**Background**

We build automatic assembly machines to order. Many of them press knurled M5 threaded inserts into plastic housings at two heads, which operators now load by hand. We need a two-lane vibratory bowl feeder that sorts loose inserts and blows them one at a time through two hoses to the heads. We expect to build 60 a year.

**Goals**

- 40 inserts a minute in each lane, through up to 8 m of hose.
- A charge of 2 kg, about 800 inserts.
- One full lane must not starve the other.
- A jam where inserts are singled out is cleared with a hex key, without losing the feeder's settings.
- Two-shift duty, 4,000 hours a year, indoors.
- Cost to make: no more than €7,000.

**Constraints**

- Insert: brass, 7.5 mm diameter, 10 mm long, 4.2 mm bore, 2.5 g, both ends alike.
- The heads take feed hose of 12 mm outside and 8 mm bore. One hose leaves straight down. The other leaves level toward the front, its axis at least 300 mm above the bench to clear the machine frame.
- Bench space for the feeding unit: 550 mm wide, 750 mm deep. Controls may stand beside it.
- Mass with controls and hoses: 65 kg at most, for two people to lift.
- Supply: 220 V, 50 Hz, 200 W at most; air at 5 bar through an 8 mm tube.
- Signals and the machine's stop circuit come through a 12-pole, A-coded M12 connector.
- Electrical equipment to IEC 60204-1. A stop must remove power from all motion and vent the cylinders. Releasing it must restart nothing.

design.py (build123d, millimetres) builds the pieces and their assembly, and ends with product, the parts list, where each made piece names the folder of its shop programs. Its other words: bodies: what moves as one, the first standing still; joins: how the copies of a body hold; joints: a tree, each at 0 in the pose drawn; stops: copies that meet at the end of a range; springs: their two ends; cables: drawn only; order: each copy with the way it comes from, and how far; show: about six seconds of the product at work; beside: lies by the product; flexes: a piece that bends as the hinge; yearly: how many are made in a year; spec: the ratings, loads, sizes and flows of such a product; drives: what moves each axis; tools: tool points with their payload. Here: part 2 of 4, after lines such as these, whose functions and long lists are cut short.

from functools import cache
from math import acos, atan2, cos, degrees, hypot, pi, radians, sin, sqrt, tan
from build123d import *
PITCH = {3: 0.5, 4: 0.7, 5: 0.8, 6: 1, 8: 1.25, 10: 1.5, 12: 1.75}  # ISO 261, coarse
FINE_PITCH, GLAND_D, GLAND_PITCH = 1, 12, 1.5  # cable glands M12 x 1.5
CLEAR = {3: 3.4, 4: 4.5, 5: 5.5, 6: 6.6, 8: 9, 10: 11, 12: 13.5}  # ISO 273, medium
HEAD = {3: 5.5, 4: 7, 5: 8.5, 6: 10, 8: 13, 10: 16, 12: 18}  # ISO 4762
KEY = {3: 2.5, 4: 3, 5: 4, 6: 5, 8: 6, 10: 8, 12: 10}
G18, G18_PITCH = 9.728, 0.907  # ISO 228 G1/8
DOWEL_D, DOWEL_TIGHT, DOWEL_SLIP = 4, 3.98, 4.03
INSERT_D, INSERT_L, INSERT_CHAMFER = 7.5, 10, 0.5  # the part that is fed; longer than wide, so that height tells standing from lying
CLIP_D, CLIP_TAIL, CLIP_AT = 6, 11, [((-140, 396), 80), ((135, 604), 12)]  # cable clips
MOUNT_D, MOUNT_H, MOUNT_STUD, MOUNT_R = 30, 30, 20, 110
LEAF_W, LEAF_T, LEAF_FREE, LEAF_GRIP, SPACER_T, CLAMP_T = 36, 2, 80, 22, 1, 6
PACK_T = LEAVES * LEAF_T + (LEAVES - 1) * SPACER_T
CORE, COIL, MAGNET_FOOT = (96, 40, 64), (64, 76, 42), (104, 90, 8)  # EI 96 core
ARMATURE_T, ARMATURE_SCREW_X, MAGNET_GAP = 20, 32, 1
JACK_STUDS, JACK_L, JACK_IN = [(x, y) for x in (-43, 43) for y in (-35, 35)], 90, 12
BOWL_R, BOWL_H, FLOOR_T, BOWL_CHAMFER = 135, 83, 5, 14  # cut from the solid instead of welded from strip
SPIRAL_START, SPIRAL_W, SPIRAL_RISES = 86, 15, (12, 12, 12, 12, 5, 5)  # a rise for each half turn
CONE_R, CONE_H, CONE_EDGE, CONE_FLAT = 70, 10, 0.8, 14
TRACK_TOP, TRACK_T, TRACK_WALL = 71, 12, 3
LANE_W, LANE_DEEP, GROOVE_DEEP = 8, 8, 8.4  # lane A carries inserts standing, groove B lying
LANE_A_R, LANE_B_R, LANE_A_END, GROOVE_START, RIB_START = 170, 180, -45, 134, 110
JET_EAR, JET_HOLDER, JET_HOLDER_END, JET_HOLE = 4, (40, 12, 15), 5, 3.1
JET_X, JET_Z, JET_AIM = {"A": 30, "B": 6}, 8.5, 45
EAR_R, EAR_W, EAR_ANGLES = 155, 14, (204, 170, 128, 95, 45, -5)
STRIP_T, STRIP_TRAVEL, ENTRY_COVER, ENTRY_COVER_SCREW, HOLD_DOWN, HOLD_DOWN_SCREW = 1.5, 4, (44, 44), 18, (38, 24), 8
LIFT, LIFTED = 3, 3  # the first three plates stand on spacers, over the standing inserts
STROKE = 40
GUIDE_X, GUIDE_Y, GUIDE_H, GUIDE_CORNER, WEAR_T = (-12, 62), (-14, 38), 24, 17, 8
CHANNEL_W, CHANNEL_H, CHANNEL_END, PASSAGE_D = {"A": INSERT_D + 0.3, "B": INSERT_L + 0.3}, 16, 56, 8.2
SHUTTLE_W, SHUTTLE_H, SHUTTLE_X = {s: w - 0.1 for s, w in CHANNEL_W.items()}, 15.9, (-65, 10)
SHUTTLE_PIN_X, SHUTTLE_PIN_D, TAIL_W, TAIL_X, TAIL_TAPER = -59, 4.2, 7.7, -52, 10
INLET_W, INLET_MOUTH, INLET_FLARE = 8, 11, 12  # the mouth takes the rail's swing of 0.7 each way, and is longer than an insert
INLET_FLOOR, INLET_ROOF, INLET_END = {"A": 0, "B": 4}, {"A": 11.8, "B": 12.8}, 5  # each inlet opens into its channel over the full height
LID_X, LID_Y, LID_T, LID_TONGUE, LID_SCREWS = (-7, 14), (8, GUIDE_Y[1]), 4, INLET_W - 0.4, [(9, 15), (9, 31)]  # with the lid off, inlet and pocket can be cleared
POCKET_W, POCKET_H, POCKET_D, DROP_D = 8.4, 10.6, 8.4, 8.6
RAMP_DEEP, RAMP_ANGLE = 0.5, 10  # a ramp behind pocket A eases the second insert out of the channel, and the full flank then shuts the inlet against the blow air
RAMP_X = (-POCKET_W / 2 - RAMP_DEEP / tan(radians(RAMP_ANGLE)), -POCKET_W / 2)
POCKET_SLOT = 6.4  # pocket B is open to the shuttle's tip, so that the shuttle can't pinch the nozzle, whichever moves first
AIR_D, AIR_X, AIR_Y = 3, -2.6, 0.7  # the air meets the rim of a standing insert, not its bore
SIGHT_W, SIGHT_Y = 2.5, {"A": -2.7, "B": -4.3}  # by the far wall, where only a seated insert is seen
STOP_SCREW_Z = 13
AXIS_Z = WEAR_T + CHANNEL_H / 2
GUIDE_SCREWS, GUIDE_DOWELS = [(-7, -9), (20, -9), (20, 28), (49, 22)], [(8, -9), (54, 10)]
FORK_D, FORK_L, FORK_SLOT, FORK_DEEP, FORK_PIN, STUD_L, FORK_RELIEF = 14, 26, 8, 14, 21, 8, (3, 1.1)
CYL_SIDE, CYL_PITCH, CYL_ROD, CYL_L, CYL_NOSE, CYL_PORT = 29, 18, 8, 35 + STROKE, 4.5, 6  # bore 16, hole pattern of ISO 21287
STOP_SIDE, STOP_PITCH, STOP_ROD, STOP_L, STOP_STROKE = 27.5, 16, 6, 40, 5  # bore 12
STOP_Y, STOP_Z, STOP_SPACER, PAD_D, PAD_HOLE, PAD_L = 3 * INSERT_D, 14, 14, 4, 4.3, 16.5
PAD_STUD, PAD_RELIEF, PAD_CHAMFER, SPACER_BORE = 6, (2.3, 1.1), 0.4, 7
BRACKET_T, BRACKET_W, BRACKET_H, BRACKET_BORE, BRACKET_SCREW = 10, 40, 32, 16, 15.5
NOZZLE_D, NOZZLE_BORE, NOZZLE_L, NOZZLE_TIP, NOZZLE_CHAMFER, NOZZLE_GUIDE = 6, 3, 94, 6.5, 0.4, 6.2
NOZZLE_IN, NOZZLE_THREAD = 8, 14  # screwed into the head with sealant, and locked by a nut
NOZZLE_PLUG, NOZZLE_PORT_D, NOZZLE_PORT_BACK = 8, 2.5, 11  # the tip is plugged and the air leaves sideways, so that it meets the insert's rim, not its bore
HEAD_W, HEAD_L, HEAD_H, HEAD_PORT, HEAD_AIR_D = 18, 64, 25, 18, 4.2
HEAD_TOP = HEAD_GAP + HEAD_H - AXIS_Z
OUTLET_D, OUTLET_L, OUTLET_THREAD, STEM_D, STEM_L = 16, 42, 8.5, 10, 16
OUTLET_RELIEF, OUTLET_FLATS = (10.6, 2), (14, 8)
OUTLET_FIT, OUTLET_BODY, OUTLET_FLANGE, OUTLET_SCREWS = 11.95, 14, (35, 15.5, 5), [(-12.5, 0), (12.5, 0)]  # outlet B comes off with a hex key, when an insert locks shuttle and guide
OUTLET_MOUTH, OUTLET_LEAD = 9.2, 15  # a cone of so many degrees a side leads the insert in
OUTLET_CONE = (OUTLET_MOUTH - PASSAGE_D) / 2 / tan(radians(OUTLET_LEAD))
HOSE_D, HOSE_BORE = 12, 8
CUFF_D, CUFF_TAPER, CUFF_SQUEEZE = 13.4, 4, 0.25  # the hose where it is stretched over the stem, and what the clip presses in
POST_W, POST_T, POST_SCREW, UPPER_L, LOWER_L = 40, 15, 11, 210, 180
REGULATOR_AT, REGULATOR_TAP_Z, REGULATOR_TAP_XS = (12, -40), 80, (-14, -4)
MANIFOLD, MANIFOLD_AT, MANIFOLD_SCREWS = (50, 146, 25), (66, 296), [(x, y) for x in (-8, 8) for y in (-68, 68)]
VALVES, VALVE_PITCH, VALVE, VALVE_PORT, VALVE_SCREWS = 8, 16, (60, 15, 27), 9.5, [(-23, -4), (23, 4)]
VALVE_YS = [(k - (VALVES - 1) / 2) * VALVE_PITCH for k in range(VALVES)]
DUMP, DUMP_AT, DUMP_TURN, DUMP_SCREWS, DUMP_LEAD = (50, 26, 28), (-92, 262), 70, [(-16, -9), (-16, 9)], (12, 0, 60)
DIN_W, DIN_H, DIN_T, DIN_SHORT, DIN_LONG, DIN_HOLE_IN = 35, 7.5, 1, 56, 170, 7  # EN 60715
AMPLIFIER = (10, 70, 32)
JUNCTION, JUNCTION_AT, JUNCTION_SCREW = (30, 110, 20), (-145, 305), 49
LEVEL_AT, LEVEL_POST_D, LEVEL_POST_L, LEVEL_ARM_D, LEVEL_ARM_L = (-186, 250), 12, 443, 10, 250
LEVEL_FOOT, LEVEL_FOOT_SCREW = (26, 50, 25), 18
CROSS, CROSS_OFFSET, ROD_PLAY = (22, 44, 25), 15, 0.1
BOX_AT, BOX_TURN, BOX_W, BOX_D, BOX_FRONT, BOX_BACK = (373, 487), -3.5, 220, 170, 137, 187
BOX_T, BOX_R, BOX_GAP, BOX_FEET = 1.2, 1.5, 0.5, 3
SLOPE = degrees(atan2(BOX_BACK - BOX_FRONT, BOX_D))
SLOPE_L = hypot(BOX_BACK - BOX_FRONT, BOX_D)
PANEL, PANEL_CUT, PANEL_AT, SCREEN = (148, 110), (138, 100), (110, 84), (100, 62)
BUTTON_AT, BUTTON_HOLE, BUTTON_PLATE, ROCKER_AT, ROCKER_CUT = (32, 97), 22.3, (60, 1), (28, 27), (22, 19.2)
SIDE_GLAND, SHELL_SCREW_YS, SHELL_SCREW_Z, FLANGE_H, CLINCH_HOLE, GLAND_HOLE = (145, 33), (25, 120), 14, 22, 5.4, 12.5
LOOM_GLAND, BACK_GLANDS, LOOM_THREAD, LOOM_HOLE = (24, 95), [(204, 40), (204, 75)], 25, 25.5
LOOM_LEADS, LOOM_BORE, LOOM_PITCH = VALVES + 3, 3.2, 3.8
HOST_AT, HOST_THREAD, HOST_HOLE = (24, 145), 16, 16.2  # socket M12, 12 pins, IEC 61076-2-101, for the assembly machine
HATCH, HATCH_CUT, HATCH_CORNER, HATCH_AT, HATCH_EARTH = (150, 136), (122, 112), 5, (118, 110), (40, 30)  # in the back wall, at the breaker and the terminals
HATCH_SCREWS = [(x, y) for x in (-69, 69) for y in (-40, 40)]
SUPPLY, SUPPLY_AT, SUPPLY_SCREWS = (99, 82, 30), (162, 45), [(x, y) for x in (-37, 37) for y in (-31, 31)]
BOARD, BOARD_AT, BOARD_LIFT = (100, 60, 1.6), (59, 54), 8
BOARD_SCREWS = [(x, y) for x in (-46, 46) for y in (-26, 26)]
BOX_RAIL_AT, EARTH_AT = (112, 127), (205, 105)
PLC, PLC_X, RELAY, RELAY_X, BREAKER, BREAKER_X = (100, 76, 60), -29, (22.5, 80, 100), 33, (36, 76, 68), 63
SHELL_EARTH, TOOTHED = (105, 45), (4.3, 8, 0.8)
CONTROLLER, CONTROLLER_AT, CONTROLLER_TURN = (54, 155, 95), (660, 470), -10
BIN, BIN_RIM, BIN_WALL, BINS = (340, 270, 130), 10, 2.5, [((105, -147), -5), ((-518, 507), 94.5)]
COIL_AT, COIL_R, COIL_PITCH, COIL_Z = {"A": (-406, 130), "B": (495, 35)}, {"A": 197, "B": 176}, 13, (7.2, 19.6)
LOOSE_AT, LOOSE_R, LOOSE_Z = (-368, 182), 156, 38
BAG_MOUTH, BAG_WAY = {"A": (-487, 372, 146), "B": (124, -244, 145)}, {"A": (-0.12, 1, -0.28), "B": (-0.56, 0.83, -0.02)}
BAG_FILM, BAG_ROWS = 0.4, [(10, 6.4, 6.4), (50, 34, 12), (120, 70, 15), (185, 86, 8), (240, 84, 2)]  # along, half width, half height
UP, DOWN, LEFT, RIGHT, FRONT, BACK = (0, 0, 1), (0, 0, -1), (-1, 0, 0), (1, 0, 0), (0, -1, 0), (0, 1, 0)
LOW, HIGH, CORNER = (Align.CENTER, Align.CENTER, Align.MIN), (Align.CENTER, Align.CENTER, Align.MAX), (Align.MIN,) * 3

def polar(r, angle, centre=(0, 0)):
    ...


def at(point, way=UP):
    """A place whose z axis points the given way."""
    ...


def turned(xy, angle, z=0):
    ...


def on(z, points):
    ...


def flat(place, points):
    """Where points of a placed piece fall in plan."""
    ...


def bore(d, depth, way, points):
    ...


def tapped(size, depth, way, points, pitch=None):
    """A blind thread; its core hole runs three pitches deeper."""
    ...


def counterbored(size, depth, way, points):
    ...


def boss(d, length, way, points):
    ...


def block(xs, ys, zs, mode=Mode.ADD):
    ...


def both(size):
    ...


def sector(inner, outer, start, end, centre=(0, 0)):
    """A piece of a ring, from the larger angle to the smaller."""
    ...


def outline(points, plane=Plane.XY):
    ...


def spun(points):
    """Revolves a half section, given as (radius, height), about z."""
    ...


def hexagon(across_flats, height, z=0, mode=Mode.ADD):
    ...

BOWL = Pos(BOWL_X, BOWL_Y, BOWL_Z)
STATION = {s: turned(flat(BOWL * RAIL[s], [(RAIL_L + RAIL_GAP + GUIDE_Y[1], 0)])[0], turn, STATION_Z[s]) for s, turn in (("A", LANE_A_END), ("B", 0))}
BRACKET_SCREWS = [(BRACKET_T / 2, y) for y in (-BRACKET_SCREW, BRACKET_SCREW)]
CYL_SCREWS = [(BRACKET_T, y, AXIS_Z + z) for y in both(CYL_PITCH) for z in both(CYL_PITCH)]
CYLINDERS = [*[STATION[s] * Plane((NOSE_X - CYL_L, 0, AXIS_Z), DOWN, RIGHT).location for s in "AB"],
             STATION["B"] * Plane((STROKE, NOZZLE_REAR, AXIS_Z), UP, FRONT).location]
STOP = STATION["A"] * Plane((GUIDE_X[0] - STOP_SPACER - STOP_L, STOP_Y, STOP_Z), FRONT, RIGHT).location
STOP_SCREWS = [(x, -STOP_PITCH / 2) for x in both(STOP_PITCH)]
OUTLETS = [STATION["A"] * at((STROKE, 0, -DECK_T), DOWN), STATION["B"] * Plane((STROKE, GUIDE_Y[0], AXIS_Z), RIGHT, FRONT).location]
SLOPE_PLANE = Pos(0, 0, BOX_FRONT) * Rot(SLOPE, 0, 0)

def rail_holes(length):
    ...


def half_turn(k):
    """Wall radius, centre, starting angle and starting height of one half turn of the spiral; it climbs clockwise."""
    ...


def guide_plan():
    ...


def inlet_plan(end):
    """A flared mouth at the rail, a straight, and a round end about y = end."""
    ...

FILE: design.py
def guide(side):
    middle = CHANNEL_H / 2
    with BuildPart() as body:
        extrude(guide_plan(), GUIDE_H)
        with BuildSketch():  # the shuttle's channel
            SlotCenterPoint((GUIDE_X[0], 0), (CHANNEL_END - CHANNEL_W[side] / 2, 0), CHANNEL_W[side])
        extrude(amount=CHANNEL_H, mode=Mode.SUBTRACT)
        counterbored(4, GUIDE_H, DOWN, on(GUIDE_H, GUIDE_SCREWS))
        bore(DOWEL_SLIP, GUIDE_H, UP, on(0, GUIDE_DOWELS))
        bore(4, GUIDE_H - CHANNEL_H, DOWN, [(0, SIGHT_Y[side], GUIDE_H)])  # fibre sensor over the pocket
        bore(5, GUIDE_X[1] - CHANNEL_END + 2, LEFT, [(GUIDE_X[1], 0, STOP_SCREW_Z)])  # stop screw
        extrude(Pos(0, 0, INLET_FLOOR[side]) * inlet_plan(INLET_END), GUIDE_H, dir=UP, mode=Mode.SUBTRACT)
        tapped(4, 8, DOWN, on(GUIDE_H, LID_SCREWS))
        if side == "A":
            block(both(INLET_W), (0, INLET_END), (0, INLET_ROOF[side]), Mode.SUBTRACT)
            bore(5, GUIDE_H - CHANNEL_H, DOWN, [(STROKE + AIR_X, AIR_Y, GUIDE_H)])  # blow air
            bore(PAD_HOLE, -GUIDE_X[0], RIGHT, [(GUIDE_X[0], STOP_Y, STOP_Z - WEAR_T)])
            bore(3, -GUIDE_X[0], RIGHT, [(GUIDE_X[0], STOP_Y + y, STOP_Z + STOP_PITCH / 2 - WEAR_T) for y in both(STOP_PITCH)])
        else:
            bore(NOZZLE_GUIDE, GUIDE_Y[1], FRONT, [(STROKE, GUIDE_Y[1], middle)])
            bore(12, -GUIDE_Y[0], BACK, [(STROKE, GUIDE_Y[0], middle)])  # for the flanged outlet's spigot
            tapped(4, 5.5, BACK, [(STROKE + x, GUIDE_Y[0], middle) for x, _ in OUTLET_SCREWS])
    return body.part


def make_guide_a():
    return guide("A")


def make_guide_b():
    return guide("B")


def inlet_lid(side):
    """Its tongue is the inlet's roof."""
    with BuildPart() as lid:
        block(LID_X, LID_Y, (0, LID_T))
        block(both(LID_TONGUE), LID_Y, (INLET_ROOF[side] - GUIDE_H, 0))
        bore(CLEAR[4], LID_T, UP, on(0, LID_SCREWS))
    return lid.part


def make_inlet_lid_a():
    return inlet_lid("A")


def make_inlet_lid_b():
    return inlet_lid("B")


def shuttle_plan(side, stock=0):
    """The thicker blade narrows to a tail that fits the fork."""
    (rear, front), half = SHUTTLE_X, SHUTTLE_W[side] / 2 + stock
    edge = [(rear, half), (front, half)] if side == "A" else [(rear, TAIL_W / 2), (TAIL_X, TAIL_W / 2), (TAIL_X + (half - TAIL_W / 2) / tan(radians(TAIL_TAPER)), half), (front, half)]
    return outline([(x, -y) for x, y in edge] + edge[::-1])


def shuttle(side):
    width = SHUTTLE_W[side]
    with BuildPart() as blade:
        extrude(shuttle_plan(side), SHUTTLE_H, dir=UP)
        if side == "A":
            block(both(POCKET_W), both(width), (0, POCKET_H), Mode.SUBTRACT)
            ramp = outline([(RAMP_X[0], width / 2), (RAMP_X[1], width / 2 - RAMP_DEEP), (RAMP_X[1], width / 2)])
            extrude(ramp, POCKET_H, dir=UP, mode=Mode.SUBTRACT)
            bore(AIR_D, SHUTTLE_H - POCKET_H, DOWN, [(AIR_X, AIR_Y, SHUTTLE_H)])
        else:
            bore(POCKET_D, width, BACK, [(0, -width / 2, CHANNEL_H / 2)])
            block((0, SHUTTLE_X[1]), both(width), [CHANNEL_H / 2 + z for z in both(POCKET_SLOT)], Mode.SUBTRACT)
        with BuildSketch(Plane.XY.offset(POCKET_H)):  # for the sensor's light
            SlotCenterPoint((0, -width), (0, SIGHT_Y[side]), SIGHT_W)
        extrude(amount=SHUTTLE_H, mode=Mode.SUBTRACT)
        bore(SHUTTLE_PIN_D, width, BACK, [(SHUTTLE_PIN_X, -width / 2, CHANNEL_H / 2)])
    return blade.part


def make_shuttle_a():
    return shuttle("A")


def make_shuttle_b():
    return shuttle("B")


def stud_section(size, length, pitch, relief):
    """Half section of a threaded stud under z = 0, from its tip to the shoulder; relief: diameter and width."""
    return [(size / 2 - 0.7 * pitch, -length), (size / 2, 0.7 * pitch - length), (size / 2, -relief[1]), (relief[0] / 2, -relief[1]), (relief[0] / 2, 0)]


def make_rod_fork():
    with BuildPart() as fork:
        spun([(0, -STUD_L), *stud_section(4, STUD_L, PITCH[4], FORK_RELIEF), (FORK_D / 2, 0), (FORK_D / 2, FORK_L), (0, FORK_L)])
        block(both(FORK_D), both(FORK_SLOT), (FORK_L - FORK_DEEP, FORK_L), Mode.SUBTRACT)
        bore(DOWEL_TIGHT, FORK_D, BACK, [(0, -FORK_D / 2, FORK_PIN)])
    return fork.part


def make_cylinder_bracket():
    with BuildPart() as bracket:
        block((0, BRACKET_T), both(BRACKET_W), (0, BRACKET_H))
        bore(BRACKET_BORE, BRACKET_T, RIGHT, [(0, 0, AXIS_Z)])
        bore(CLEAR[4], BRACKET_T, LEFT, CYL_SCREWS)
        bore(CLEAR[4], BRACKET_H, UP, on(0, BRACKET_SCREWS))
    return bracket.part


def make_stop_spacer():
    with BuildPart() as spacer:
        with BuildSketch():
            RectangleRounded(STOP_SIDE, STOP_SIDE, 3)
        extrude(amount=STOP_SPACER)
        bore(SPACER_BORE, STOP_SPACER, UP, [(0, 0, 0)])
        bore(CLEAR[3], STOP_SPACER, UP, on(0, STOP_SCREWS))
    return spacer.part


def make_stop_pad():
    with BuildPart() as pad:
        spun([(0, -PAD_STUD), *stud_section(3, PAD_STUD, PITCH[3], PAD_RELIEF), (PAD_D / 2, 0), (PAD_D / 2, PAD_L - PAD_CHAMFER), (PAD_D / 2 - PAD_CHAMFER, PAD_L), (0, PAD_L)])
    return pad.part


def make_nozzle_head():
    with BuildPart() as head:
        block(both(HEAD_W), (0, HEAD_L), (HEAD_TOP - HEAD_H, HEAD_TOP))
        tapped(NOZZLE_D, NOZZLE_IN + 2, BACK, [(0, 0, 0)])
        bore(HEAD_AIR_D, HEAD_PORT + 4, BACK, [(0, 0, 0)])
        bore(HEAD_AIR_D, HEAD_TOP, DOWN, [(0, HEAD_PORT, HEAD_TOP)])
        bore(5, 5, DOWN, [(0, HEAD_PORT, HEAD_TOP)])
        tapped(4, STUD_L + 1, FRONT, [(0, HEAD_L, 0)])
    return head.part


def make_nozzle():
    r, c, lead, tip = NOZZLE_D / 2, NOZZLE_CHAMFER, 0.7 * PITCH[NOZZLE_D], NOZZLE_L - NOZZLE_IN
    with BuildPart() as tube:
        spun([(NOZZLE_BORE / 2, -NOZZLE_IN), (r - lead, -NOZZLE_IN), (r, lead - NOZZLE_IN), (r, tip - c), (r - c, tip), (NOZZLE_BORE / 2, tip)])
        bore(DOWEL_TIGHT, NOZZLE_PLUG, DOWN, [(0, 0, tip)])
        bore(NOZZLE_PORT_D, NOZZLE_D, RIGHT, [(-r, 0, tip - NOZZLE_PORT_BACK)])
    return tube.part


def outlet_section(r, neck):
    """Half section of a hose outlet whose body has the radius r; neck: from its mouth to its body."""
    stem, shoulder = STEM_D / 2, OUTLET_L - STEM_L
    return [(PASSAGE_D / 2, OUTLET_CONE - OUTLET_THREAD), (OUTLET_MOUTH / 2, -OUTLET_THREAD), *neck, (r, shoulder - 0.5), (r - 0.5, shoulder),
            (stem, shoulder), (stem, OUTLET_L - 1.5), (stem - 0.4, OUTLET_L), (PASSAGE_D / 2, OUTLET_L)]


def make_flanged_outlet():
    fit, r, (width, height, thick) = OUTLET_FIT / 2, OUTLET_BODY / 2, OUTLET_FLANGE
    with BuildPart() as outlet:
        spun(outlet_section(r, [(fit - 0.5, -OUTLET_THREAD), (fit, 0.5 - OUTLET_THREAD), (fit, 0), (width / 2, 0), (width / 2, thick), (r, thick)]))
        for side in (-1, 1):  # the flange stays clear of the wear plate
            block(both(width), (side * height / 2, side * width), (0, thick), Mode.SUBTRACT)
        bore(CLEAR[4], thick, UP, on(0, OUTLET_SCREWS))
    return outlet.part


def make_hose_outlet():
    r, shoulder = OUTLET_D / 2, OUTLET_L - STEM_L
    with BuildPart() as outlet:
        spun(outlet_section(r, [*stud_section(12, OUTLET_THREAD, FINE_PITCH, OUTLET_RELIEF), (r, 0)]))
        for side in (-1, 1):  # spanner flats
            block((side * OUTLET_FLATS[0] / 2, side * r), both(OUTLET_D), (shoulder - OUTLET_FLATS[1], shoulder), Mode.SUBTRACT)
    return outlet.part


# ================================================================ level sensor stand
def make_sensor_foot():
    with BuildPart() as foot:
        Box(*LEVEL_FOOT, align=LOW)
        bore(LEVEL_POST_D + ROD_PLAY, LEVEL_FOOT[2], UP, [(0, 0, 0)])
        counterbored(5, LEVEL_FOOT[2], DOWN, [(0, y, LEVEL_FOOT[2]) for y in both(2 * LEVEL_FOOT_SCREW)])
        bore(5, LEVEL_FOOT[0] / 2, RIGHT, [(-LEVEL_FOOT[0] / 2, 0, LEVEL_FOOT[2] / 2)])
    return foot.part


def round_rod(d, length):
    with BuildPart() as rod:
        Cylinder(d / 2, length, align=LOW)
    return rod.part


def make_sensor_post():
    return round_rod(LEVEL_POST_D, LEVEL_POST_L)


def make_sensor_arm():
    return round_rod(LEVEL_ARM_D, LEVEL_ARM_L)


def make_cross_clamp():
    ys = [CROSS_OFFSET / 2 + y for y in both(CROSS[1])]
    with BuildPart() as clamp:
        block(both(CROSS[0]), ys, both(CROSS[2]))
        bore(LEVEL_POST_D + ROD_PLAY, CROSS[2], UP, [(0, 0, -CROSS[2] / 2)])
        bore(LEVEL_ARM_D + ROD_PLAY, CROSS[0], RIGHT, [(-CROSS[0] / 2, CROSS_OFFSET, 0)])
        bore(5, -ys[0], BACK, [(0, ys[0], 0)])
        bore(5, ys[1] - CROSS_OFFSET, FRONT, [(0, ys[1], 0)])
    return clamp.part


# ================================================================ control box
FOLD = BOX_T + BOX_R
NOSE_FOLD = FOLD * tan(radians(90 - SLOPE) / 2)
CHASSIS_X, CHASSIS_FRONT = (BOX_T + BOX_GAP / 2, BOX_W - BOX_T - BOX_GAP / 2), BOX_T + 2 * BOX_GAP
WALL_LIFT = 7  # the right wall ends on the chassis' flange, so that it passes the ram of the brake
CHASSIS_BACK, FLANGE_SHORT = BOX_BACK - 2, 1


def side_wall(right):
    """A side of the shell below its fold, as (y, z)."""
    drop, lift = FOLD / cos(radians(SLOPE)), WALL_LIFT * right
    return [(0, lift), (BOX_D, lift), (BOX_D, BOX_BACK - drop), (0, BOX_FRONT - drop)]


def make_box_shell():
    with BuildPart() as shell:
        with Locations(SLOPE_PLANE):
            block((FOLD, BOX_W - FOLD), (NOSE_FOLD, SLOPE_L), (-BOX_T, 0))
            with Locations(PANEL_AT):
                Box(*PANEL_CUT, 10, mode=Mode.SUBTRACT)
        extrude(Plane.YZ.offset(FOLD) * sector(BOX_R, FOLD, 180, 90 + SLOPE, (FOLD, BOX_FRONT - NOSE_FOLD)), BOX_W - 2 * FOLD, dir=RIGHT)
        block((FOLD, BOX_W - FOLD), (0, BOX_T), (0, BOX_FRONT - NOSE_FOLD))
        block((BOX_T + BOX_GAP, BOX_W - BOX_T - BOX_GAP), (0, BOX_T), (0, BOX_FRONT - 2 * FOLD))
        for x, wall_x, angles in ((FOLD, 0, (180, 90)), (BOX_W - FOLD, BOX_W - BOX_T, (90, 0))):
            fold = SLOPE_PLANE * (Plane.XZ.offset(-FOLD) * sector(BOX_R, FOLD, *angles, (x, -FOLD)))
            extrude(fold, SLOPE_L - 2 * FOLD, dir=(0, *polar(1, SLOPE)))
            extrude(outline(side_wall(wall_x > 0), Plane.YZ.offset(wall_x)), BOX_T, dir=RIGHT)
        bore(CLEAR[5], BOX_W, RIGHT, [(0, y, SHELL_SCREW_Z) for y in SHELL_SCREW_YS])
        bore(GLAND_HOLE, BOX_T, RIGHT, [(0, *SIDE_GLAND)])
        bore(CLEAR[4], BOX_T, LEFT, [(BOX_W, *SHELL_EARTH)])
        bore(BUTTON_HOLE, BOX_T, BACK, [(BUTTON_AT[0], 0, BUTTON_AT[1])])
        with Locations((ROCKER_AT[0], 0, ROCKER_AT[1])):
            Box(ROCKER_CUT[0], 4, ROCKER_CUT[1], mode=Mode.SUBTRACT)
    return shell.part


def make_box_chassis():
    xs, ys = (CHASSIS_X[0] + FOLD, CHASSIS_X[1] - FOLD), (CHASSIS_FRONT, BOX_D - FOLD)
    with BuildPart() as chassis:
        block(xs, ys, (0, BOX_T))
        extrude(Plane.YZ.offset(xs[0]) * sector(BOX_R, FOLD, 0, -90, (ys[1], FOLD)), xs[1] - xs[0], dir=RIGHT)
        block(xs, (BOX_D - BOX_T, BOX_D), (FOLD, CHASSIS_BACK))
        for x, wall_x, angles in ((xs[0], CHASSIS_X[0], (270, 180)), (xs[1], CHASSIS_X[1] - BOX_T, (0, -90))):
            extrude(Plane.XZ.offset(-ys[0]) * sector(BOX_R, FOLD, *angles, (x, FOLD)), ys[1] - ys[0] - FLANGE_SHORT, dir=BACK)
            block((wall_x, wall_x + BOX_T), (ys[0], ys[1] - FLANGE_SHORT), (FOLD, FLANGE_H))
        bore(CLINCH_HOLE, BOX_W, RIGHT, [(0, y, SHELL_SCREW_Z) for y in SHELL_SCREW_YS])
        bore(CLEAR[3], BOX_T, UP, on(0, flat(Pos(*SUPPLY_AT), SUPPLY_SCREWS) + flat(Pos(*BOARD_AT), BOARD_SCREWS)))
        bore(CLEAR[4], BOX_T, UP, on(0, flat(Pos(*BOX_RAIL_AT), rail_holes(DIN_LONG)) + [EARTH_AT]))
        bore(LOOM_HOLE, BOX_T, FRONT, [(LOOM_GLAND[0], BOX_D, LOOM_GLAND[1])])
        bore(GLAND_HOLE, BOX_T, FRONT, [(x, BOX_D, z) for x, z in BACK_GLANDS])
        bore(HOST_HOLE, BOX_T, FRONT, [(HOST_AT[0], BOX_D, HOST_AT[1])])
        bore(CLINCH_HOLE, BOX_T, FRONT, [(x, BOX_D, z) for x, z in flat(Pos(*HATCH_AT), HATCH_SCREWS)])
        with BuildSketch(Plane.XZ.offset(-BOX_D)):
            with Locations(HATCH_AT):
                RectangleRounded(*HATCH_CUT, HATCH_CORNER)
        extrude(amount=BOX_T, mode=Mode.SUBTRACT)
    return chassis.part


def make_box_hatch():
    with BuildPart() as hatch:
        with BuildSketch():
            RectangleRounded(*HATCH, HATCH_CORNER)
            with Locations(*HATCH_SCREWS, HATCH_EARTH):
                Circle(CLEAR[4] / 2, mode=Mode.SUBTRACT)
        extrude(amount=BOX_T)
    return hatch.part


def make_valve_board():
    with BuildPart() as board:
        with BuildSketch():
            Rectangle(*BOARD[:2])
            with Locations(*BOARD_SCREWS):
                Circle(1.6, mode=Mode.SUBTRACT)
        extrude(amount=BOARD[2])
    return board.part


# ================================================================ standard parts
NUT = {4: (7, 3.2), 8: (13, 6.8), "5 thin": (8, 2.5), "6 thin": (10, 3.2), "12 thin": (18, 6), "16 socket": (19, 3), "25 gland": (32, 6)}  # ISO 4032, ISO 4035 and lock nuts: across flats, height


def shank(d, length):
    return [(0, -length), (d / 2 - 0.12 * d, -length), (d / 2, 0.12 * d - length)]


@cache
def make_cap_screw(d, length):
    with BuildPart() as screw:
        spun([*shank(d, length), (d / 2, 0), (HEAD[d] / 2, 0), (HEAD[d] / 2, 0.9 * d), (HEAD[d] / 2 - 0.1 * d, d), (0, d)])
        hexagon(KEY[d], d, 0.45 * d, Mode.SUBTRACT)
    return screw.part


@cache
def make_button_screw(d, length):
    with BuildPart() as screw:
        spun([*shank(d, length), (d / 2, 0), (0.95 * d, 0), (0.95 * d, 0.08 * d), (0.75 * d, 0.35 * d), (0.4 * d, 0.55 * d), (0, 0.55 * d)])
        hexagon(0.63 * d, d, 0.2 * d, Mode.SUBTRACT)
    return screw.part


def make_countersunk_screw(d, length):
    with BuildPart() as screw:
        spun([*shank(d, length), (d / 2, -0.62 * d), (1.12 * d, 0), (0, 0)])
        hexagon(0.625 * d, d, -0.45 * d, Mode.SUBTRACT)
    return screw.part


@cache
def make_set_screw(d, length):
    with BuildPart() as screw:
        spun([*shank(d, length), (d / 2, 0), (0, 0)])
        hexagon(d / 2, d, -0.6 * d, Mode.SUBTRACT)
    return screw.part


def make_stud(d, length):
    with BuildPart() as stud:
        spun([*shank(d, length), (d / 2, 0), (0, 0)])
    return stud.part


@cache
def make_nut(d, kind=None):
    with BuildPart() as nut:
        hexagon(*NUT[kind or d])
        bore(d, 10, UP, [(0, 0, 0)])
    return nut.part


@cache
def make_washer(inner, outer, thickness):
    with BuildPart() as washer:
        spun([(inner / 2, 0), (outer / 2, 0), (outer / 2, thickness), (inner / 2, thickness)])
    return washer.part


@cache
def make_dowel(length):
    r = DOWEL_D / 2
    with BuildPart() as dowel:
        spun([(0, 0), (r - 0.4, 0), (r, 0.4), (r, length - 0.4), (r - 0.4, length), (0, length)])
    return dowel.part


def make_clinch_nut():
    with BuildPart() as nut:
        spun([(2, -0.9), (CLINCH_HOLE / 2, -0.9), (CLINCH_HOLE / 2, 0), (3.95, 0), (3.95, 2), (2, 2)])
    return nut.part


def make_standoff():
    with BuildPart() as standoff:
        hexagon(5.5, BOARD_LIFT)
        bore(3, BOARD_LIFT, UP, [(0, 0, 0)])
    return standoff.part


def make_cable_gland():
    with BuildPart() as gland:
        spun([(0, -8), (6, -8), (6, 5.5), (8.4, 5.5), (8.4, 16), (6, 22), (0, 22)])
        hexagon(15, 3.5)
        bore(6.6, 30, UP, [(0, 0, -8)])
    return gland.part


def in_bundle(k, pitch):
    return polar(pitch, 60 * k) if k < 6 else polar(sqrt(3) * pitch * (k > 6), 60 * k + 30)


def make_loom_gland():
    r = LOOM_THREAD / 2
    with BuildPart() as gland:
        spun([(0, -9), (r, -9), (r, 6), (r + 3, 6), (r + 3, 19), (r - 1, 24), (0, 24)])
        hexagon(30, 4)
        bore(LOOM_BORE, 33, UP, on(-9, [in_bundle(k, LOOM_PITCH) for k in range(LOOM_LEADS)]))  # its rubber insert grips each lead
    return gland.part


def make_host_socket():
    r = HOST_THREAD / 2
    with BuildPart() as socket:
        spun([(0, -9), (r, -9), (r, -3), (10, -3), (10, 0), (r, 0), (r, 10), (6, 10), (6, 1), (4.2, 1), (4.2, 9.5), (0, 9.5)])
        bore(1.2, 7, DOWN, on(9.5, [polar(3.15, 40 * k + 110) for k in range(9)] + [polar(1.2, 120 * k + 90) for k in range(3)]))
    return socket.part


def make_cable_clip():
    r = CLIP_D / 2
    with BuildPart() as clip:
        boss(CLIP_D + 3, 10, RIGHT, [(-5, 0, r + 1.5)])
        block(both(10), (0, CLIP_TAIL + 5), (0, 1.6))
        bore(CLIP_D, 10, RIGHT, [(-5, 0, r + 1.5)])
        bore(CLEAR[4], 1.6, UP, [(0, CLIP_TAIL, 0)])
    return clip.part


def make_box_foot():
    with BuildPart() as foot:
        spun([(0, 0), (6, 0), (5.05, -BOX_FEET), (0, -BOX_FEET)])
    return foot.part


# ================================================================ bought units of the drive
def make_rubber_mount():
    with BuildPart() as mount:
        Cylinder(MOUNT_D / 2, MOUNT_H, align=LOW)
        boss(8, MOUNT_STUD, UP, [(0, 0, MOUNT_H)])
        bore(8, 10, UP, [(0, 0, 0)])
    return mount.part


def make_electromagnet():
    foot = MAGNET_FOOT[2]
    with BuildPart() as magnet:
        Box(*MAGNET_FOOT, align=LOW)
        with Locations((0, 0, foot)):
            Box(*CORE, align=LOW)
        for side in (-1, 1):  # the two windows of the E
            block((side * CORE[0] / 6, side * CORE[0] / 3), both(CORE[1]), (foot + CORE[0] / 6, foot + CORE[2]), Mode.SUBTRACT)
        bore(CLEAR[8], foot, UP, on(0, JACK_STUDS))
    return magnet.part


def make_magnet_coil():
    with BuildPart() as coil:
        with BuildSketch(Plane.XY.offset(MAGNET_FOOT[2] + CORE[0] / 6)):
            RectangleRounded(COIL[0] - 1, COIL[1], 14)
            Rectangle(CORE[0] / 3, CORE[1], mode=Mode.SUBTRACT)
        extrude(amount=COIL[2])
    return coil.part


def make_armature():
    with BuildPart() as armature:
        Box(CORE[0], CORE[1], ARMATURE_T, align=HIGH)
        bore(8, 14, DOWN, [(x, 0, 0) for x in both(2 * ARMATURE_SCREW_X)])
    return armature.part


# ================================================================ pneumatics
def cylinder_corners(pitch):
    return [(x, y) for x in both(pitch) for y in both(pitch)]


def make_cylinder_body(side, length, pitch, rod):
    """A compact cylinder with its rear face on z = 0 and its two M5 ports toward -y."""
    cap = 2 * CYL_PORT
    with BuildPart() as body:
        for z, width, height in ((0, side, cap), (cap, side - 0.6, length - 2 * cap), (length - cap, side, cap)):
            with BuildSketch(Plane.XY.offset(z)):
                RectangleRounded(width, width, 0.1 * side)
            extrude(amount=height)
        with BuildSketch():  # grooves for switches
            with PolarLocations(side / 2 - 2, 3, angular_range=270):
                Rectangle(5, 5.2)
        extrude(amount=length, mode=Mode.SUBTRACT)
        bore(3.3, length, UP, on(0, cylinder_corners(pitch)))
        bore(4, 8, UP, on(0, cylinder_corners(pitch)))
        bore(4, 8, DOWN, on(length, cylinder_corners(pitch)))
        bore(5, 4.5, BACK, [(0, -side / 2, z) for z in (CYL_PORT, length - CYL_PORT)])
        bore(rod + 0.2, length - cap, DOWN, [(0, 0, length)])
    return body.part


def make_cylinder_rod(length, rod):
    top = length + CYL_NOSE
    with BuildPart() as piston:
        boss(rod, top - 2 * CYL_PORT, DOWN, [(0, 0, top)])
        for side in (-1, 1):
            block((side * (rod - 1) / 2, side * rod), both(rod), (top - 3.5, top), Mode.SUBTRACT)
        bore(rod / 2, rod + 2, DOWN, [(0, 0, top)])
    return piston.part


def make_reed_switch():
    with BuildPart() as switch:
        Box(4.4, 5.2, 18, align=(Align.MIN, Align.CENTER, Align.CENTER))
    return switch.part


ELBOW = {4: (5, 4, 8, 10.5, 12, 18.5), 8: (G18, 6, 13, 14, 15, 23)}  # by tube: thread, its length, hexagon, body, height of the tube, reach
FITTING = {"M5": (5, 4, 9, 4, 16), "G1/8": (G18, 6, 13, 4, 16.7), "G1/8 large": (G18, 6, 14, 8, 22)}  # thread, its length, hexagon, tube, height


def make_elbow(tube):
    thread, length, flats, body, height, reach = ELBOW[tube]
    with BuildPart() as elbow:
        hexagon(flats, 4)
        boss(thread, length, DOWN, [(0, 0, 0)])
        boss(body, height + body / 2 - 4, UP, [(0, 0, 4)])
        boss(body - 0.6, reach - 2.2, RIGHT, [(0, 0, height)])
        boss(tube + 4, reach, RIGHT, [(0, 0, height)])
        bore(thread / 2, length + height, UP, [(0, 0, -length)])
        bore(tube + 0.2, reach, RIGHT, [(0, 0, height)])
    return elbow.part


def make_fitting(kind):
    thread, length, flats, tube, height = FITTING[kind]
    with BuildPart() as fitting:
        hexagon(flats, 5)
        spun([(0, -length), (thread / 2, -length), (thread / 2, 1), (tube / 2 + 2.4, 1), (tube / 2 + 2.4, height - 2.2), (tube / 2 + 1, height - 2.2),
              (tube / 2 + 1, height - 1.1), (tube / 2 + 2, height - 1.1), (tube / 2 + 2, height), (0, height)])
        bore(thread / 2, length + height, UP, [(0, 0, -length)])
        bore(tube + 0.2, 14, DOWN, [(0, 0, height)])
    return fitting.part


THROTTLE_H = 36


def make_blow_throttle():
    with BuildPart() as throttle:
        hexagon(12, 5)
        spun([(0, -6), (G18 / 2, -6), (G18 / 2, 1), (5.5, 1), (5.5, THROTTLE_H - 8), (4.4, THROTTLE_H - 8), (4.4, THROTTLE_H), (0, THROTTLE_H)])
        for d, reach in ((8, 12), (4, 16)):  # lock nut and needle
            boss(d, reach, RIGHT, [(0, 0, 22)])
        boss(8, 4, RIGHT, [(15, 0, 22)])
        bore(3, THROTTLE_H + 6, UP, [(0, 0, -6)])
        bore(4.2, 12, DOWN, [(0, 0, THROTTLE_H)])
    return throttle.part


SHUT_OFF_L = 36


def make_shut_off_valve():
    with BuildPart() as valve:
        hexagon(14, 5)
        hexagon(14, 7, SHUT_OFF_L - 7)
        spun([(0, -6), (G18 / 2, -6), (G18 / 2, 1), (6, 1), (6, SHUT_OFF_L), (0, SHUT_OFF_L)])
        bore(5, SHUT_OFF_L + 6, UP, [(0, 0, -6)])
        bore(G18, 8, DOWN, [(0, 0, SHUT_OFF_L)])
    return valve.part


def make_shut_off_sleeve():
    with BuildPart() as sleeve:
        spun([(6, 5), (10, 5), (10, 9), (9, 13), (10, 17), (10, 21), (6, 21)])
    return sleeve.part


def make_port_plug():
    with BuildPart() as plug:
        hexagon(13, 4)
        boss(G18, 6, DOWN, [(0, 0, 0)])
    return plug.part


def make_silencer():
    with BuildPart() as silencer:
        hexagon(12, 4)
        spun([(0, -6), (G18 / 2, -6), (G18 / 2, 4), (3.5, 18), (0, 18)])
    return silencer.part


MANIFOLD_PORTS = [(x, -MANIFOLD[1] / 2, MANIFOLD[2] / 2) for x in (-17, 0, 17)]  # exhaust, supply, exhaust


def make_manifold():
    with BuildPart() as manifold:
        Box(*MANIFOLD, align=LOW)
        bore(G18, 8, BACK, MANIFOLD_PORTS)
        bore(6, MANIFOLD[1] - 10, BACK, MANIFOLD_PORTS)
        bore(4, MANIFOLD[2] / 2, DOWN, [(x, y, MANIFOLD[2]) for x, _, _ in MANIFOLD_PORTS for y in VALVE_YS])
        bore(3, 10, DOWN, [(x, y + dy, MANIFOLD[2]) for x, dy in VALVE_SCREWS for y in VALVE_YS])
        bore(CLEAR[4], MANIFOLD[2], UP, on(0, MANIFOLD_SCREWS))
    return manifold.part


def make_valve_body():
    with BuildPart() as body:
        Box(*VALVE, align=LOW)
        fillet(body.edges().filter_by(Axis.X).group_by(Axis.Z)[-1], 1)
        bore(G18, 8, DOWN, [(x, 0, VALVE[2]) for x in both(2 * VALVE_PORT)])
        bore(4, 8, UP, [(x, 0, 0) for x, _, _ in MANIFOLD_PORTS])
        bore(3.3, VALVE[2], UP, on(0, VALVE_SCREWS))
    return body.part


VALVE_LEAD = (56, 0, 52)


def make_valve_coil():
    x = VALVE[0] / 2
    with BuildPart() as coil:
        block((x, x + 12), both(VALVE[1] - 0.6), (1, VALVE[2] - 0.5))  # pilot
        block((x + 12, x + 38), both(VALVE[1] - 0.4), (0.5, VALVE[2]))
        block((x + 13, x + 38), both(VALVE[1] - 2), (VALVE[2], VALVE_LEAD[2] - 6))  # plug
        boss(11, 6, DOWN, [VALVE_LEAD])
        boss(12, 4, RIGHT, [(x + 38, 0, VALVE[2] / 2)])
        bore(4, 5, DOWN, [VALVE_LEAD])
    return coil.part


DUMP_PORTS = [((-DUMP[0] / 2, 0, DUMP[2] / 2), LEFT), ((DUMP[0] / 2, 0, DUMP[2] / 2), RIGHT), ((0, DUMP[1] / 2, DUMP[2] / 2), BACK)]  # in, out, exhaust

def make_dump_valve():
    with BuildPart() as valve:
        Box(*DUMP, align=LOW)
        block((-6, 24), both(22), (DUMP[2], DUMP_LEAD[2] - 6))  # coil
        boss(11, 6, DOWN, [DUMP_LEAD])
        bore(4, 5, DOWN, [DUMP_LEAD])
        for mouth, way in DUMP_PORTS:
            bore(G18, 8, -Vector(way), [mouth])
        bore(CLEAR[4], DUMP[2], UP, on(0, DUMP_SCREWS))
    return valve.part


REGULATOR_PORT_Z, REGULATOR_SIDE, REGULATOR_BACK = -28, 40, -REGULATOR_AT[1] - POST_T / 2


def make_filter_regulator():
    with BuildPart() as regulator:
        block(both(REGULATOR_SIDE), both(REGULATOR_SIDE), (-48, -8))
        chamfer(regulator.edges().filter_by(Axis.Z), 4)
        spun([(0, -125), (4, -125), (4, -113), (13, -110), (18, -100), (18, -48), (12, -48), (12, 16), (10, 20), (0, 20)])  # drain, bowl and knob
        block((-32, 16), (REGULATOR_BACK - 2, REGULATOR_BACK), (-8, 7))  # its bracket
        block((-16, 16), (-16, REGULATOR_BACK), (-8, -6))
        boss(30, 14, FRONT, [(0, -REGULATOR_SIDE / 2, REGULATOR_PORT_Z)])  # gauge
        bore(CLEAR[4], 2, FRONT, [(x - REGULATOR_AT[0], REGULATOR_BACK, 0) for x in REGULATOR_TAP_XS])
        for side in (-1, 1):
            bore(G18, 8, (-side, 0, 0), [(side * REGULATOR_SIDE / 2, 0, REGULATOR_PORT_Z)])
    return regulator.part


def make_air_coupler():
    with BuildPart() as coupler:
        spun([(4.1, 0), (8, 0), (8, 20), (6, 20), (6, 30), (4.5, 32), (5.5, 34), (5.5, 42), (3.5, 42), (3.5, 14), (4.1, 14)])
    return coupler.part


# ================================================================ sensors and controls
FIBRE_THREAD, FIBRE_H = 7.5, 9


def make_fibre_head():
    with BuildPart() as head:
        hexagon(7, 2.5)
        spun([(0, -FIBRE_THREAD), (2, -FIBRE_THREAD), (2, FIBRE_H), (0, FIBRE_H)])
    return head.part


LEVEL_SENSOR = (-35, 18)


def make_level_sensor():
    with BuildPart() as sensor:
        spun([(0, LEVEL_SENSOR[0]), (6, LEVEL_SENSOR[0]), (6, LEVEL_SENSOR[1] - 4), (3, LEVEL_SENSOR[1]), (0, LEVEL_SENSOR[1])])
    return sensor.part


def make_din_rail(length):
    with BuildPart() as hat:
        block(both(length), both(27), (0, DIN_H))
        block(both(length), both(DIN_W), (DIN_H - DIN_T, DIN_H))
        block(both(length), both(27 - 2 * DIN_T), (DIN_T, DIN_H), Mode.SUBTRACT)
        bore(CLEAR[4], DIN_T, UP, on(0, rail_holes(length)))
    return hat.part


def rail_module(width, depth, height):
    """The body of a unit that clips on a 35 mm rail; z = 0 is the rail's top."""
    block(both(width), both(depth), (-3, height))
    block(both(width), both(DIN_W), (-DIN_T, 0), Mode.SUBTRACT)
    block(both(width), both(DIN_W - 1.2), (-3, 0), Mode.SUBTRACT)


def make_fibre_amplifier():
    with BuildPart() as amplifier:
        rail_module(*AMPLIFIER)
        chamfer(amplifier.edges().filter_by(Axis.X).group_by(Axis.Z)[-1], 4)
    return amplifier.part


def make_amplifier_display():
    with BuildPart() as display:
        block(both(AMPLIFIER[0] - 1), (2, 26), (AMPLIFIER[2], AMPLIFIER[2] + 1.5))
    return display.part


def make_amplifier_lid():
    with BuildPart() as lid:
        block(both(AMPLIFIER[0] - 1), (-20, 1), (AMPLIFIER[2], AMPLIFIER[2] + 1.5))
    return lid.part


JUNCTION_PORTS = [(x, 14 * k - 35, JUNCTION[2] + 8) for k in range(6) for x in (-7, 7)]


def make_junction_box():
    with BuildPart() as junction:
        Box(*JUNCTION, align=LOW)
        fillet(junction.edges().filter_by(Axis.Z), 4)
        boss(9, 8, DOWN, JUNCTION_PORTS)
        bore(CLEAR[4], JUNCTION[2], UP, [(0, y, 0) for y in both(2 * JUNCTION_SCREW)])
    return junction.part


PANEL_BEZEL, PANEL_DEPTH, PANEL_BODY, CLAMP_TONGUE = 6, 30, [v - 1 for v in PANEL_CUT], (8, 3, 3)
PANEL_CLAMPS = [Rot(0, 0, a) * Pos(x, PANEL_BODY[1] / 2, -12) for a in (0, 180) for x in both(90)]
PANEL_RIM, PANEL_FOIL, PANEL_LAMP = 5, 0.5, (62, -24)


def make_touch_panel():
    with BuildPart() as panel:
        with BuildSketch():
            RectangleRounded(*PANEL, 4)
        extrude(amount=PANEL_BEZEL)
        chamfer(panel.faces().sort_by(Axis.Z)[-1].edges(), 1.5)
        with BuildSketch(Plane.XY.offset(PANEL_BEZEL)):  # the foil lies in a raised rim
            RectangleRounded(PANEL[0] - 2 * PANEL_RIM, PANEL[1] - 2 * PANEL_RIM, 2)
        extrude(amount=-PANEL_FOIL, mode=Mode.SUBTRACT)
        boss(4, PANEL_FOIL, DOWN, [(*PANEL_LAMP, PANEL_BEZEL)])
        Box(*PANEL_BODY, PANEL_DEPTH, align=HIGH)
        with Locations(*PANEL_CLAMPS):
            Box(CLAMP_TONGUE[0], 2 * CLAMP_TONGUE[1], CLAMP_TONGUE[2], mode=Mode.SUBTRACT)
        with Locations((0, 2, PANEL_BEZEL)):
            Box(*SCREEN, 2, align=HIGH, mode=Mode.SUBTRACT)
    return panel.part


def make_panel_clamp():
    with BuildPart() as clamp:
        block(both(CLAMP_TONGUE[0]), (-CLAMP_TONGUE[1], 0), both(CLAMP_TONGUE[2]))
        block(both(10), (0, 8), both(6))
        boss(4, 22, DOWN, [(0, 4, -PANEL_CLAMPS[0].position.Z - BOX_T)])  # its screw bears on the sheet
    return clamp.part


def make_touch_screen():
    with BuildPart() as screen:
        with Locations((0, 2, PANEL_BEZEL - 2)):
            Box(*SCREEN, 1.2, align=LOW)
    return screen.part


def make_button_barrel():
    with BuildPart() as barrel:
        spun([(0, -52), (10.8, -52), (10.8, -14), (11, -14), (11, BUTTON_PLATE[1]), (14.75, BUTTON_PLATE[1]), (14.75, 9), (13.5, 11), (11.3, 11), (11.3, 5), (0, 5)])
    return barrel.part


def make_button_cap():
    with BuildPart() as cap:
        spun([(0, 5), (11.25, 5), (11.25, 15), (20, 17), (20, 23), (16, 28), (0, 28)])
    return cap.part


def make_button_plate():
    return make_washer(BUTTON_HOLE, *BUTTON_PLATE)


def make_button_nut():
    return make_washer(22, 29, 5)


def make_rocker_housing():
    with BuildPart() as housing:
        Box(24, 21, 2, align=LOW)
        Box(ROCKER_CUT[0] - 0.2, ROCKER_CUT[1] - 0.2, 12.5, align=HIGH)
        block(both(6), both(ROCKER_CUT[1] + 1), (-BOX_T - 3, -BOX_T))  # barbs
        with Locations(*[(x, y, -12.5) for x in (-5.5, 5.5) for y in (0, 7)]):
            Box(4.8, 0.8, 7.5, align=HIGH)
    return housing.part


def make_rocker():
    with BuildPart() as rocker:
        extrude(outline([(-7.5, 2), (7.5, 2), (7.5, 3), (0, 3.5), (-7.5, 5.5)], Plane.YZ), 9, both=True)
    return rocker.part


def make_power_supply():
    with BuildPart() as supply:
        Box(*SUPPLY, align=LOW)
        block((SUPPLY[0] / 2 - 17, SUPPLY[0]), both(SUPPLY[1] - 4), (20, SUPPLY[2]), Mode.SUBTRACT)  # terminals
        with Locations((-8.5, 0, SUPPLY[2])), GridLocations(9, 9, 8, 8):
            Box(4, 4, 4, mode=Mode.SUBTRACT)
        bore(3, 3, UP, on(0, SUPPLY_SCREWS))
    return supply.part


def stepped_module(size):
    with BuildPart() as module:
        rail_module(*size)
        for side in (-1, 1):  # terminal rows
            block(both(size[0]), (side * 23, side * size[1]), (size[2] - 18, size[2]), Mode.SUBTRACT)
    return module.part


def make_plc():
    return stepped_module(PLC)


def make_safety_relay():
    return stepped_module(RELAY)


def make_breaker():
    return stepped_module(BREAKER)


CONTROLLER_END = 10


def make_controller_case():
    with BuildPart() as case:
        block(both(CONTROLLER[0]), (CONTROLLER_END, CONTROLLER[1]), (0, CONTROLLER[2] - 20))
        block(both(CONTROLLER[0]), (0, CONTROLLER[1]), (CONTROLLER[2] - 20, CONTROLLER[2]))
        fillet(case.edges().filter_by(Axis.X).group_by(Axis.Z)[-1], 8)
        for side in (-1, 1):  # cooling ribs
            with Locations(*[(side * CONTROLLER[0] / 2, CONTROLLER[1] / 2 + 5, 10 + 8 * k) for k in range(8)]):
                Box(6, CONTROLLER[1] - 25, 4, mode=Mode.SUBTRACT)
        with Locations((0, 82, CONTROLLER[2])), GridLocations(15, 14, 3, 3):  # keys
            Box(11, 9, 2)
    return case.part


CONTROLLER_PLUGS = [(-14, -18, 16), (2, -18, 16), (17, -18, 22)]


def make_controller_end():
    with BuildPart() as end:
        block(both(CONTROLLER[0]), (0, CONTROLLER_END), (0, CONTROLLER[2] - 20))
        boss(13, 18, BACK, CONTROLLER_PLUGS)
        block((6, 24), (-2, 0), (38, 62))  # frame of its own switch
    return end.part


def make_controller_switch():
    with BuildPart() as switch:
        extrude(outline([(-2, 41), (-2, 59), (-6, 59), (-4, 50), (-3.5, 41)], Plane.YZ.offset(9)), 12, dir=RIGHT)
    return switch.part


def make_controller_display():
    with BuildPart() as display:
        block(both(36), (116, 134), (CONTROLLER[2], CONTROLLER[2] + 1))
    return display.part


def make_mains_plug():
    with BuildPart() as plug:
        block(both(34), (0, 32), (0, 22))
        fillet(plug.edges().filter_by(Axis.Y), 6)
        boss(12, 14, FRONT, [(0, 0, 11)])
        boss(4, 18, BACK, [(-8, 32, 8), (8, 32, 8), (0, 32, 16)])
    return plug.part


# ================================================================ hoses, bins and the inserts
def winding(centre, start, steps, first_r, last_r, z):
    """One clockwise layer of a hose coil, as (point, direction), six to a turn."""
    spread = (last_r - first_r) / radians(60 * steps)
    rows = [(first_r + (last_r - first_r) * k / steps, start - 60 * k) for k in range(steps + 1)]
    return [((*polar(r, a, centre), z), (*polar(1, a - 90 + degrees(atan2(spread, r))), 0)) for r, a in rows]


def hose_path(side):
    """From the outlet's mouth to the bag's, as (point, direction); None where the hose hangs free. No bend is under R85, which leaves an insert 0.2 of play."""
    outlet, r, centre, (low, high) = Plane(OUTLETS["AB".index(side)]), COIL_R[side], COIL_AT[side], COIL_Z
    way, inner = Vector(BAG_WAY[side]).normalized(), r - 4 * COIL_PITCH
    lead, tail = (outlet.offset(OUTLET_L + 2 * CUFF_TAPER).origin, outlet.z_dir), (Vector(BAG_MOUTH[side]) - way * 4, way)

    def free(*points):
        return [(p, None) for p in points]

    if side == "A":
        return [lead, *free((-21, 154, 220), (-23, 120, 144), (-37, 69, 79), (-63, 3, 31), (-154, -138, 8), (-226, -164, 7), (-316, -151, 7), (-418, -100, 7), (-524, -39, 12)),
                *winding(centre, 205, 24, r, inner, low), *free((*polar(inner - 2, 174, centre), 13.8)), *winding(centre, 145, 17, inner - 2, r - 12, high),
                *free((*polar(r - 8, 174, centre), 24)), *winding(LOOSE_AT, 130, 11, LOOSE_R, LOOSE_R - 26, LOOSE_Z), *free((-446, 292, 49)),
                *winding((-366, 200), 75, 3, 126, 132, 53), *free((-474, 125, 62), (-503, 200, 101), (-497, 275, 146)), tail]
    return [lead, *free((238, 37, 338), (285, 18, 319), (338, 26, 307), (403, 77, 295), (470, 139, 227), (567, 168, 143), (630, 159, 67), (663, 95, 24)),
            *winding(centre, 0, 21, r, inner + 6.5, high), *free((*polar(inner + 2.5, 147, centre), 15.6)), *winding(centre, 120, 20, inner, r - 8, low),
            *winding(centre, -60, 1, r + 20, r + 32, low), *winding(centre, 180, 3, r + 3, r + 7, low),
            *free((644, -100, 24), (552, -181, 38), (452, -267, 73), (344, -318, 121), (242, -315, 147), (169, -288, 150)), tail]


def biarc(a, way_a, b, way_b):
    """Two tangent arcs from a to b."""
    chord, ways, bend = b - a, way_a + way_b, 2 * (1 - way_a.dot(way_b))
    leg = (sqrt(chord.dot(ways) ** 2 + bend * chord.dot(chord)) - chord.dot(ways)) / bend
    knee = (a + way_a * leg + b - way_b * leg) / 2
    first = Edge.make_tangent_arc(a, way_a, knee)
    return [first, Edge.make_tangent_arc(knee, first % 1, b)]


def tangents(points):
    """At each inner point, the direction of the circle through it and its neighbours."""
    return [((b - a) / (b - a).length ** 2 + (c - b) / (c - b).length ** 2).normalized() for a, b, c in zip(points, points[1:], points[2:])]


def hose_arcs(side):
    points, given = [Vector(p) for p, _ in hose_path(side)], [way for _, way in hose_path(side)]
    ways = [found if way is None else Vector(way) for way, found in zip(given, [None, *tangents(points), None])]
    return [edge for k in range(len(points) - 1) for edge in biarc(points[k], ways[k], points[k + 1], ways[k + 1])]


def make_hose(side):
    mouth, arcs = Plane(OUTLETS["AB".index(side)]).offset(OUTLET_L + CUFF_TAPER), hose_arcs(side)
    path = Wire([Edge.make_line(mouth.origin, arcs[0] @ 0), *arcs, Edge.make_line(arcs[-1] @ 1, arcs[-1] @ 1 + (arcs[-1] % 1) * 90)])
    skins = [Shell.sweep(Wire.make_circle(d / 2, mouth), path) for d in (HOSE_D, HOSE_BORE)]
    outer, inner = [Wire(skin.edges().filter_by(GeomType.CIRCLE).sort_by(lambda e: (e.arc_center - path @ 1).length)[0]) for skin in skins]
    rear = -CUFF_TAPER - STEM_L
    section = [(HOSE_BORE, 0), (STEM_D, -CUFF_TAPER), (STEM_D, rear), (CUFF_D, rear), (CUFF_D, -CUFF_TAPER), (HOSE_D, 0)]
    cuff = mouth * Shell.revolve(Wire.make_polygon([(d / 2, 0, z) for d, z in section], close=False), 360, Axis.Z)
    with BuildPart() as hose:
        add(Solid(Shell([*cuff.faces(), *skins[0].faces(), *skins[1].faces(), Face(outer, [inner])])).fix(), clean=False)
    return hose.part


def make_hose_clip():
    r = CUFF_D / 2 - CUFF_SQUEEZE
    with BuildPart() as clip:
        Cylinder(r + 0.8, 9)
        block((r, r + 7), both(13), both(9))  # worm housing
        boss(7, 5, BACK, [(r + 4, 6.5, 0)])
        Cylinder(r, 9, mode=Mode.SUBTRACT)
    return clip.part


def tie_span(side, angle):
    """The least and the greatest radius of a coil's turns at one angle."""
    cx, cy = COIL_AT[side]
    radii = [hypot(x - cx, y - cy) for (x, y, z), _ in hose_path(side) if z in COIL_Z and abs((degrees(atan2(y - cy, x - cx)) - angle + 180) % 360 - 180) < 0.1]
    return min(radii) - HOSE_D / 2, max(radii) + HOSE_D / 2


def make_cable_tie(side, angle):
    inner, outer = tie_span(side, angle)
    height = COIL_Z[1] - COIL_Z[0] + HOSE_D
    with BuildPart() as tie:
        with BuildSketch(Plane.XZ):
            with Locations(((inner + outer) / 2, sum(COIL_Z) / 2)):
                RectangleRounded(outer - inner + 2.4, height + 2.2, 7)
                RectangleRounded(outer - inner + 0.4, height + 0.1, 6, mode=Mode.SUBTRACT)
        extrude(amount=2, both=True)
        block((outer - 14, outer - 8), both(6), (COIL_Z[1] + HOSE_D / 2 + 0.6, COIL_Z[1] + HOSE_D / 2 + 5))
    return tie.part


def make_catch_bag():
    neck = HOSE_D / 2

    def skin(less):
        rows = [(0, neck + BAG_FILM, neck + BAG_FILM), *BAG_ROWS[:-1], (BAG_ROWS[-1][0] - 2 * less, *BAG_ROWS[-1][1:])]
        return Solid.make_loft([Wire(Edge.make_ellipse(w - less, h - less - 0.01 * (w == h), Plane.XY.offset(z))) for z, w, h in rows], ruled=True)

    outer, inner = skin(0), skin(BAG_FILM)
    with BuildPart() as bag:
        add(outer)
        add(inner, mode=Mode.SUBTRACT)
    return bag.part


def make_bin():
    length, width, height = BIN
    with BuildPart() as crate:
        with BuildSketch():
            RectangleRounded(length - 2 * BIN_RIM, width - 2 * BIN_RIM, 6)
        extrude(amount=height)
        for z, thick, less in ((height - 3, 3, 0), (height - 14, 2.5, 2), (14, 2.5, 10), (0, 3, 14)):  # rim and belts
            with BuildSketch(Plane.XY.offset(z)):
                RectangleRounded(length - less, width - less, 12)
            extrude(amount=thick)
        for x in (-130, -112, -65, 65, 112, 130):  # ribs
            block((x - 1.2, x + 1.2), both(width - 11), (0, height - 2))
        for y in (-100, -55, 55, 100):
            block(both(length - 11), (y - 1.2, y + 1.2), (0, height - 2))
        block(both(length + 4), both(110), (height - 34, height - 31))  # grips
        with BuildSketch(Plane.XY.offset(BIN_WALL)):
            RectangleRounded(length - 2 * (BIN_RIM + BIN_WALL), width - 2 * (BIN_RIM + BIN_WALL), 4)
        extrude(amount=height, mode=Mode.SUBTRACT)
    return crate.part


def make_insert():
    r, half, c = INSERT_D / 2, INSERT_L / 2, INSERT_CHAMFER
    with BuildPart() as insert:
        spun([(2.1, -half), (r - c, -half), (r, c - half), (r, -0.8), (r - 0.7, 0), (r, 0.8), (r, half - c), (r - c, half), (2.1, half)])
    return insert.part


STANDING, LYING = Pos(0, 0, INSERT_L / 2), Pos(0, 0, INSERT_D / 2) * Rot(90, 0, 0)


def inserts_on_spiral():
    """A charge climbing the track, standing and lying, at uneven steps."""
    places = []
    for k, count in enumerate((19, 21, 20, 20, 18, 17)):
        wall, centre, start, z = half_turn(k)
        for n in [n for n in range(count) if n not in {2: range(6), 4: (0, 1), 5: (7, 8)}.get(k, ())]:  # none by the deflector, the rim track and the wiper
            scatter = (n * 0.618 + k * 0.3) % 1
            share, r = (n + 0.4 + 0.2 * scatter) / count, wall - 4.2 - 5 * ((n * 0.41) % 1) * (k < 4)
            slope = degrees(atan2(SPIRAL_RISES[k], pi * r))
            places.append(turned(centre, start - 180 * share, z + share * SPIRAL_RISES[k]) * Pos(r, 0, 0) * Rot(-slope, 0, 0) * (LYING if scatter > 0.55 else STANDING))
    return places + [turned(polar(CONE_R + 4.2, a), a, FLOOR_T) * STANDING for a in range(-52, 90, 9)]


def inserts_on_track():
    def row(r, deep, pose, angles):
        return [turned(polar(r, a), a, TRACK_TOP - deep) * pose for a in angles]

    return [*row(LANE_B_R, LANE_DEEP, STANDING, (190, 184, 179)), *row(LANE_A_R, LANE_DEEP, STANDING, (108, 101, 66, 62, 28, 24, 20, 14, 2, -12, -16, -24, -30, -34, -38)),
            *row(LANE_B_R, GROOVE_DEEP, LYING, (84, 78, 68, 28, 9))]


# ================================================================ assembly
def spots(place, points, way=UP):
    return [place * at(p, way) for p in points]


def layers(first, count):
    """Heights in a spring pack: leaves start at 0, spacers at one leaf."""
    return [first + k * (LEAF_T + SPACER_T) - PACK_T / 2 for k in range(count)]


STATIONS = list(STATION.values())
TIES = [("A", 25), ("B", 0), ("B", 180)]
STRIP_SEATS = [BOWL * turned(polar(EAR_R, a), a, TRACK_TOP) for a in EAR_ANGLES]
JET_SEAT = STRIP_SEATS[JET_EAR] * Pos(0, 0, STRIP_T + LIFT)
JETS = [JET_SEAT * Plane((JET_X[s], 0, JET_Z), (side * cos(radians(JET_AIM)), 0, -sin(radians(JET_AIM))), (0, side, 0)).location for s, side in (("A", -1), ("B", 1))]
ELBOWS = [*[c * Plane((0, -CYL_SIDE / 2, z), way, FRONT).location for c, way in zip(CYLINDERS, (RIGHT, RIGHT, LEFT)) for z in (CYL_PORT, CYL_L - CYL_PORT)],
          *[STOP * Plane((0, -STOP_SIDE / 2, z), (-1, 0, -1), FRONT).location * Rot(0, 0, 90) for z in (CYL_PORT, STOP_L - CYL_PORT)]]
REEDS = [c * Rot(0, 0, turn) * Pos(CYL_SIDE / 2 - 4.5, 0, z) for c, turn in zip(CYLINDERS, (180, 180, 0)) for z in ((CYL_L - STROKE) / 2, (CYL_L + STROKE) / 2)]
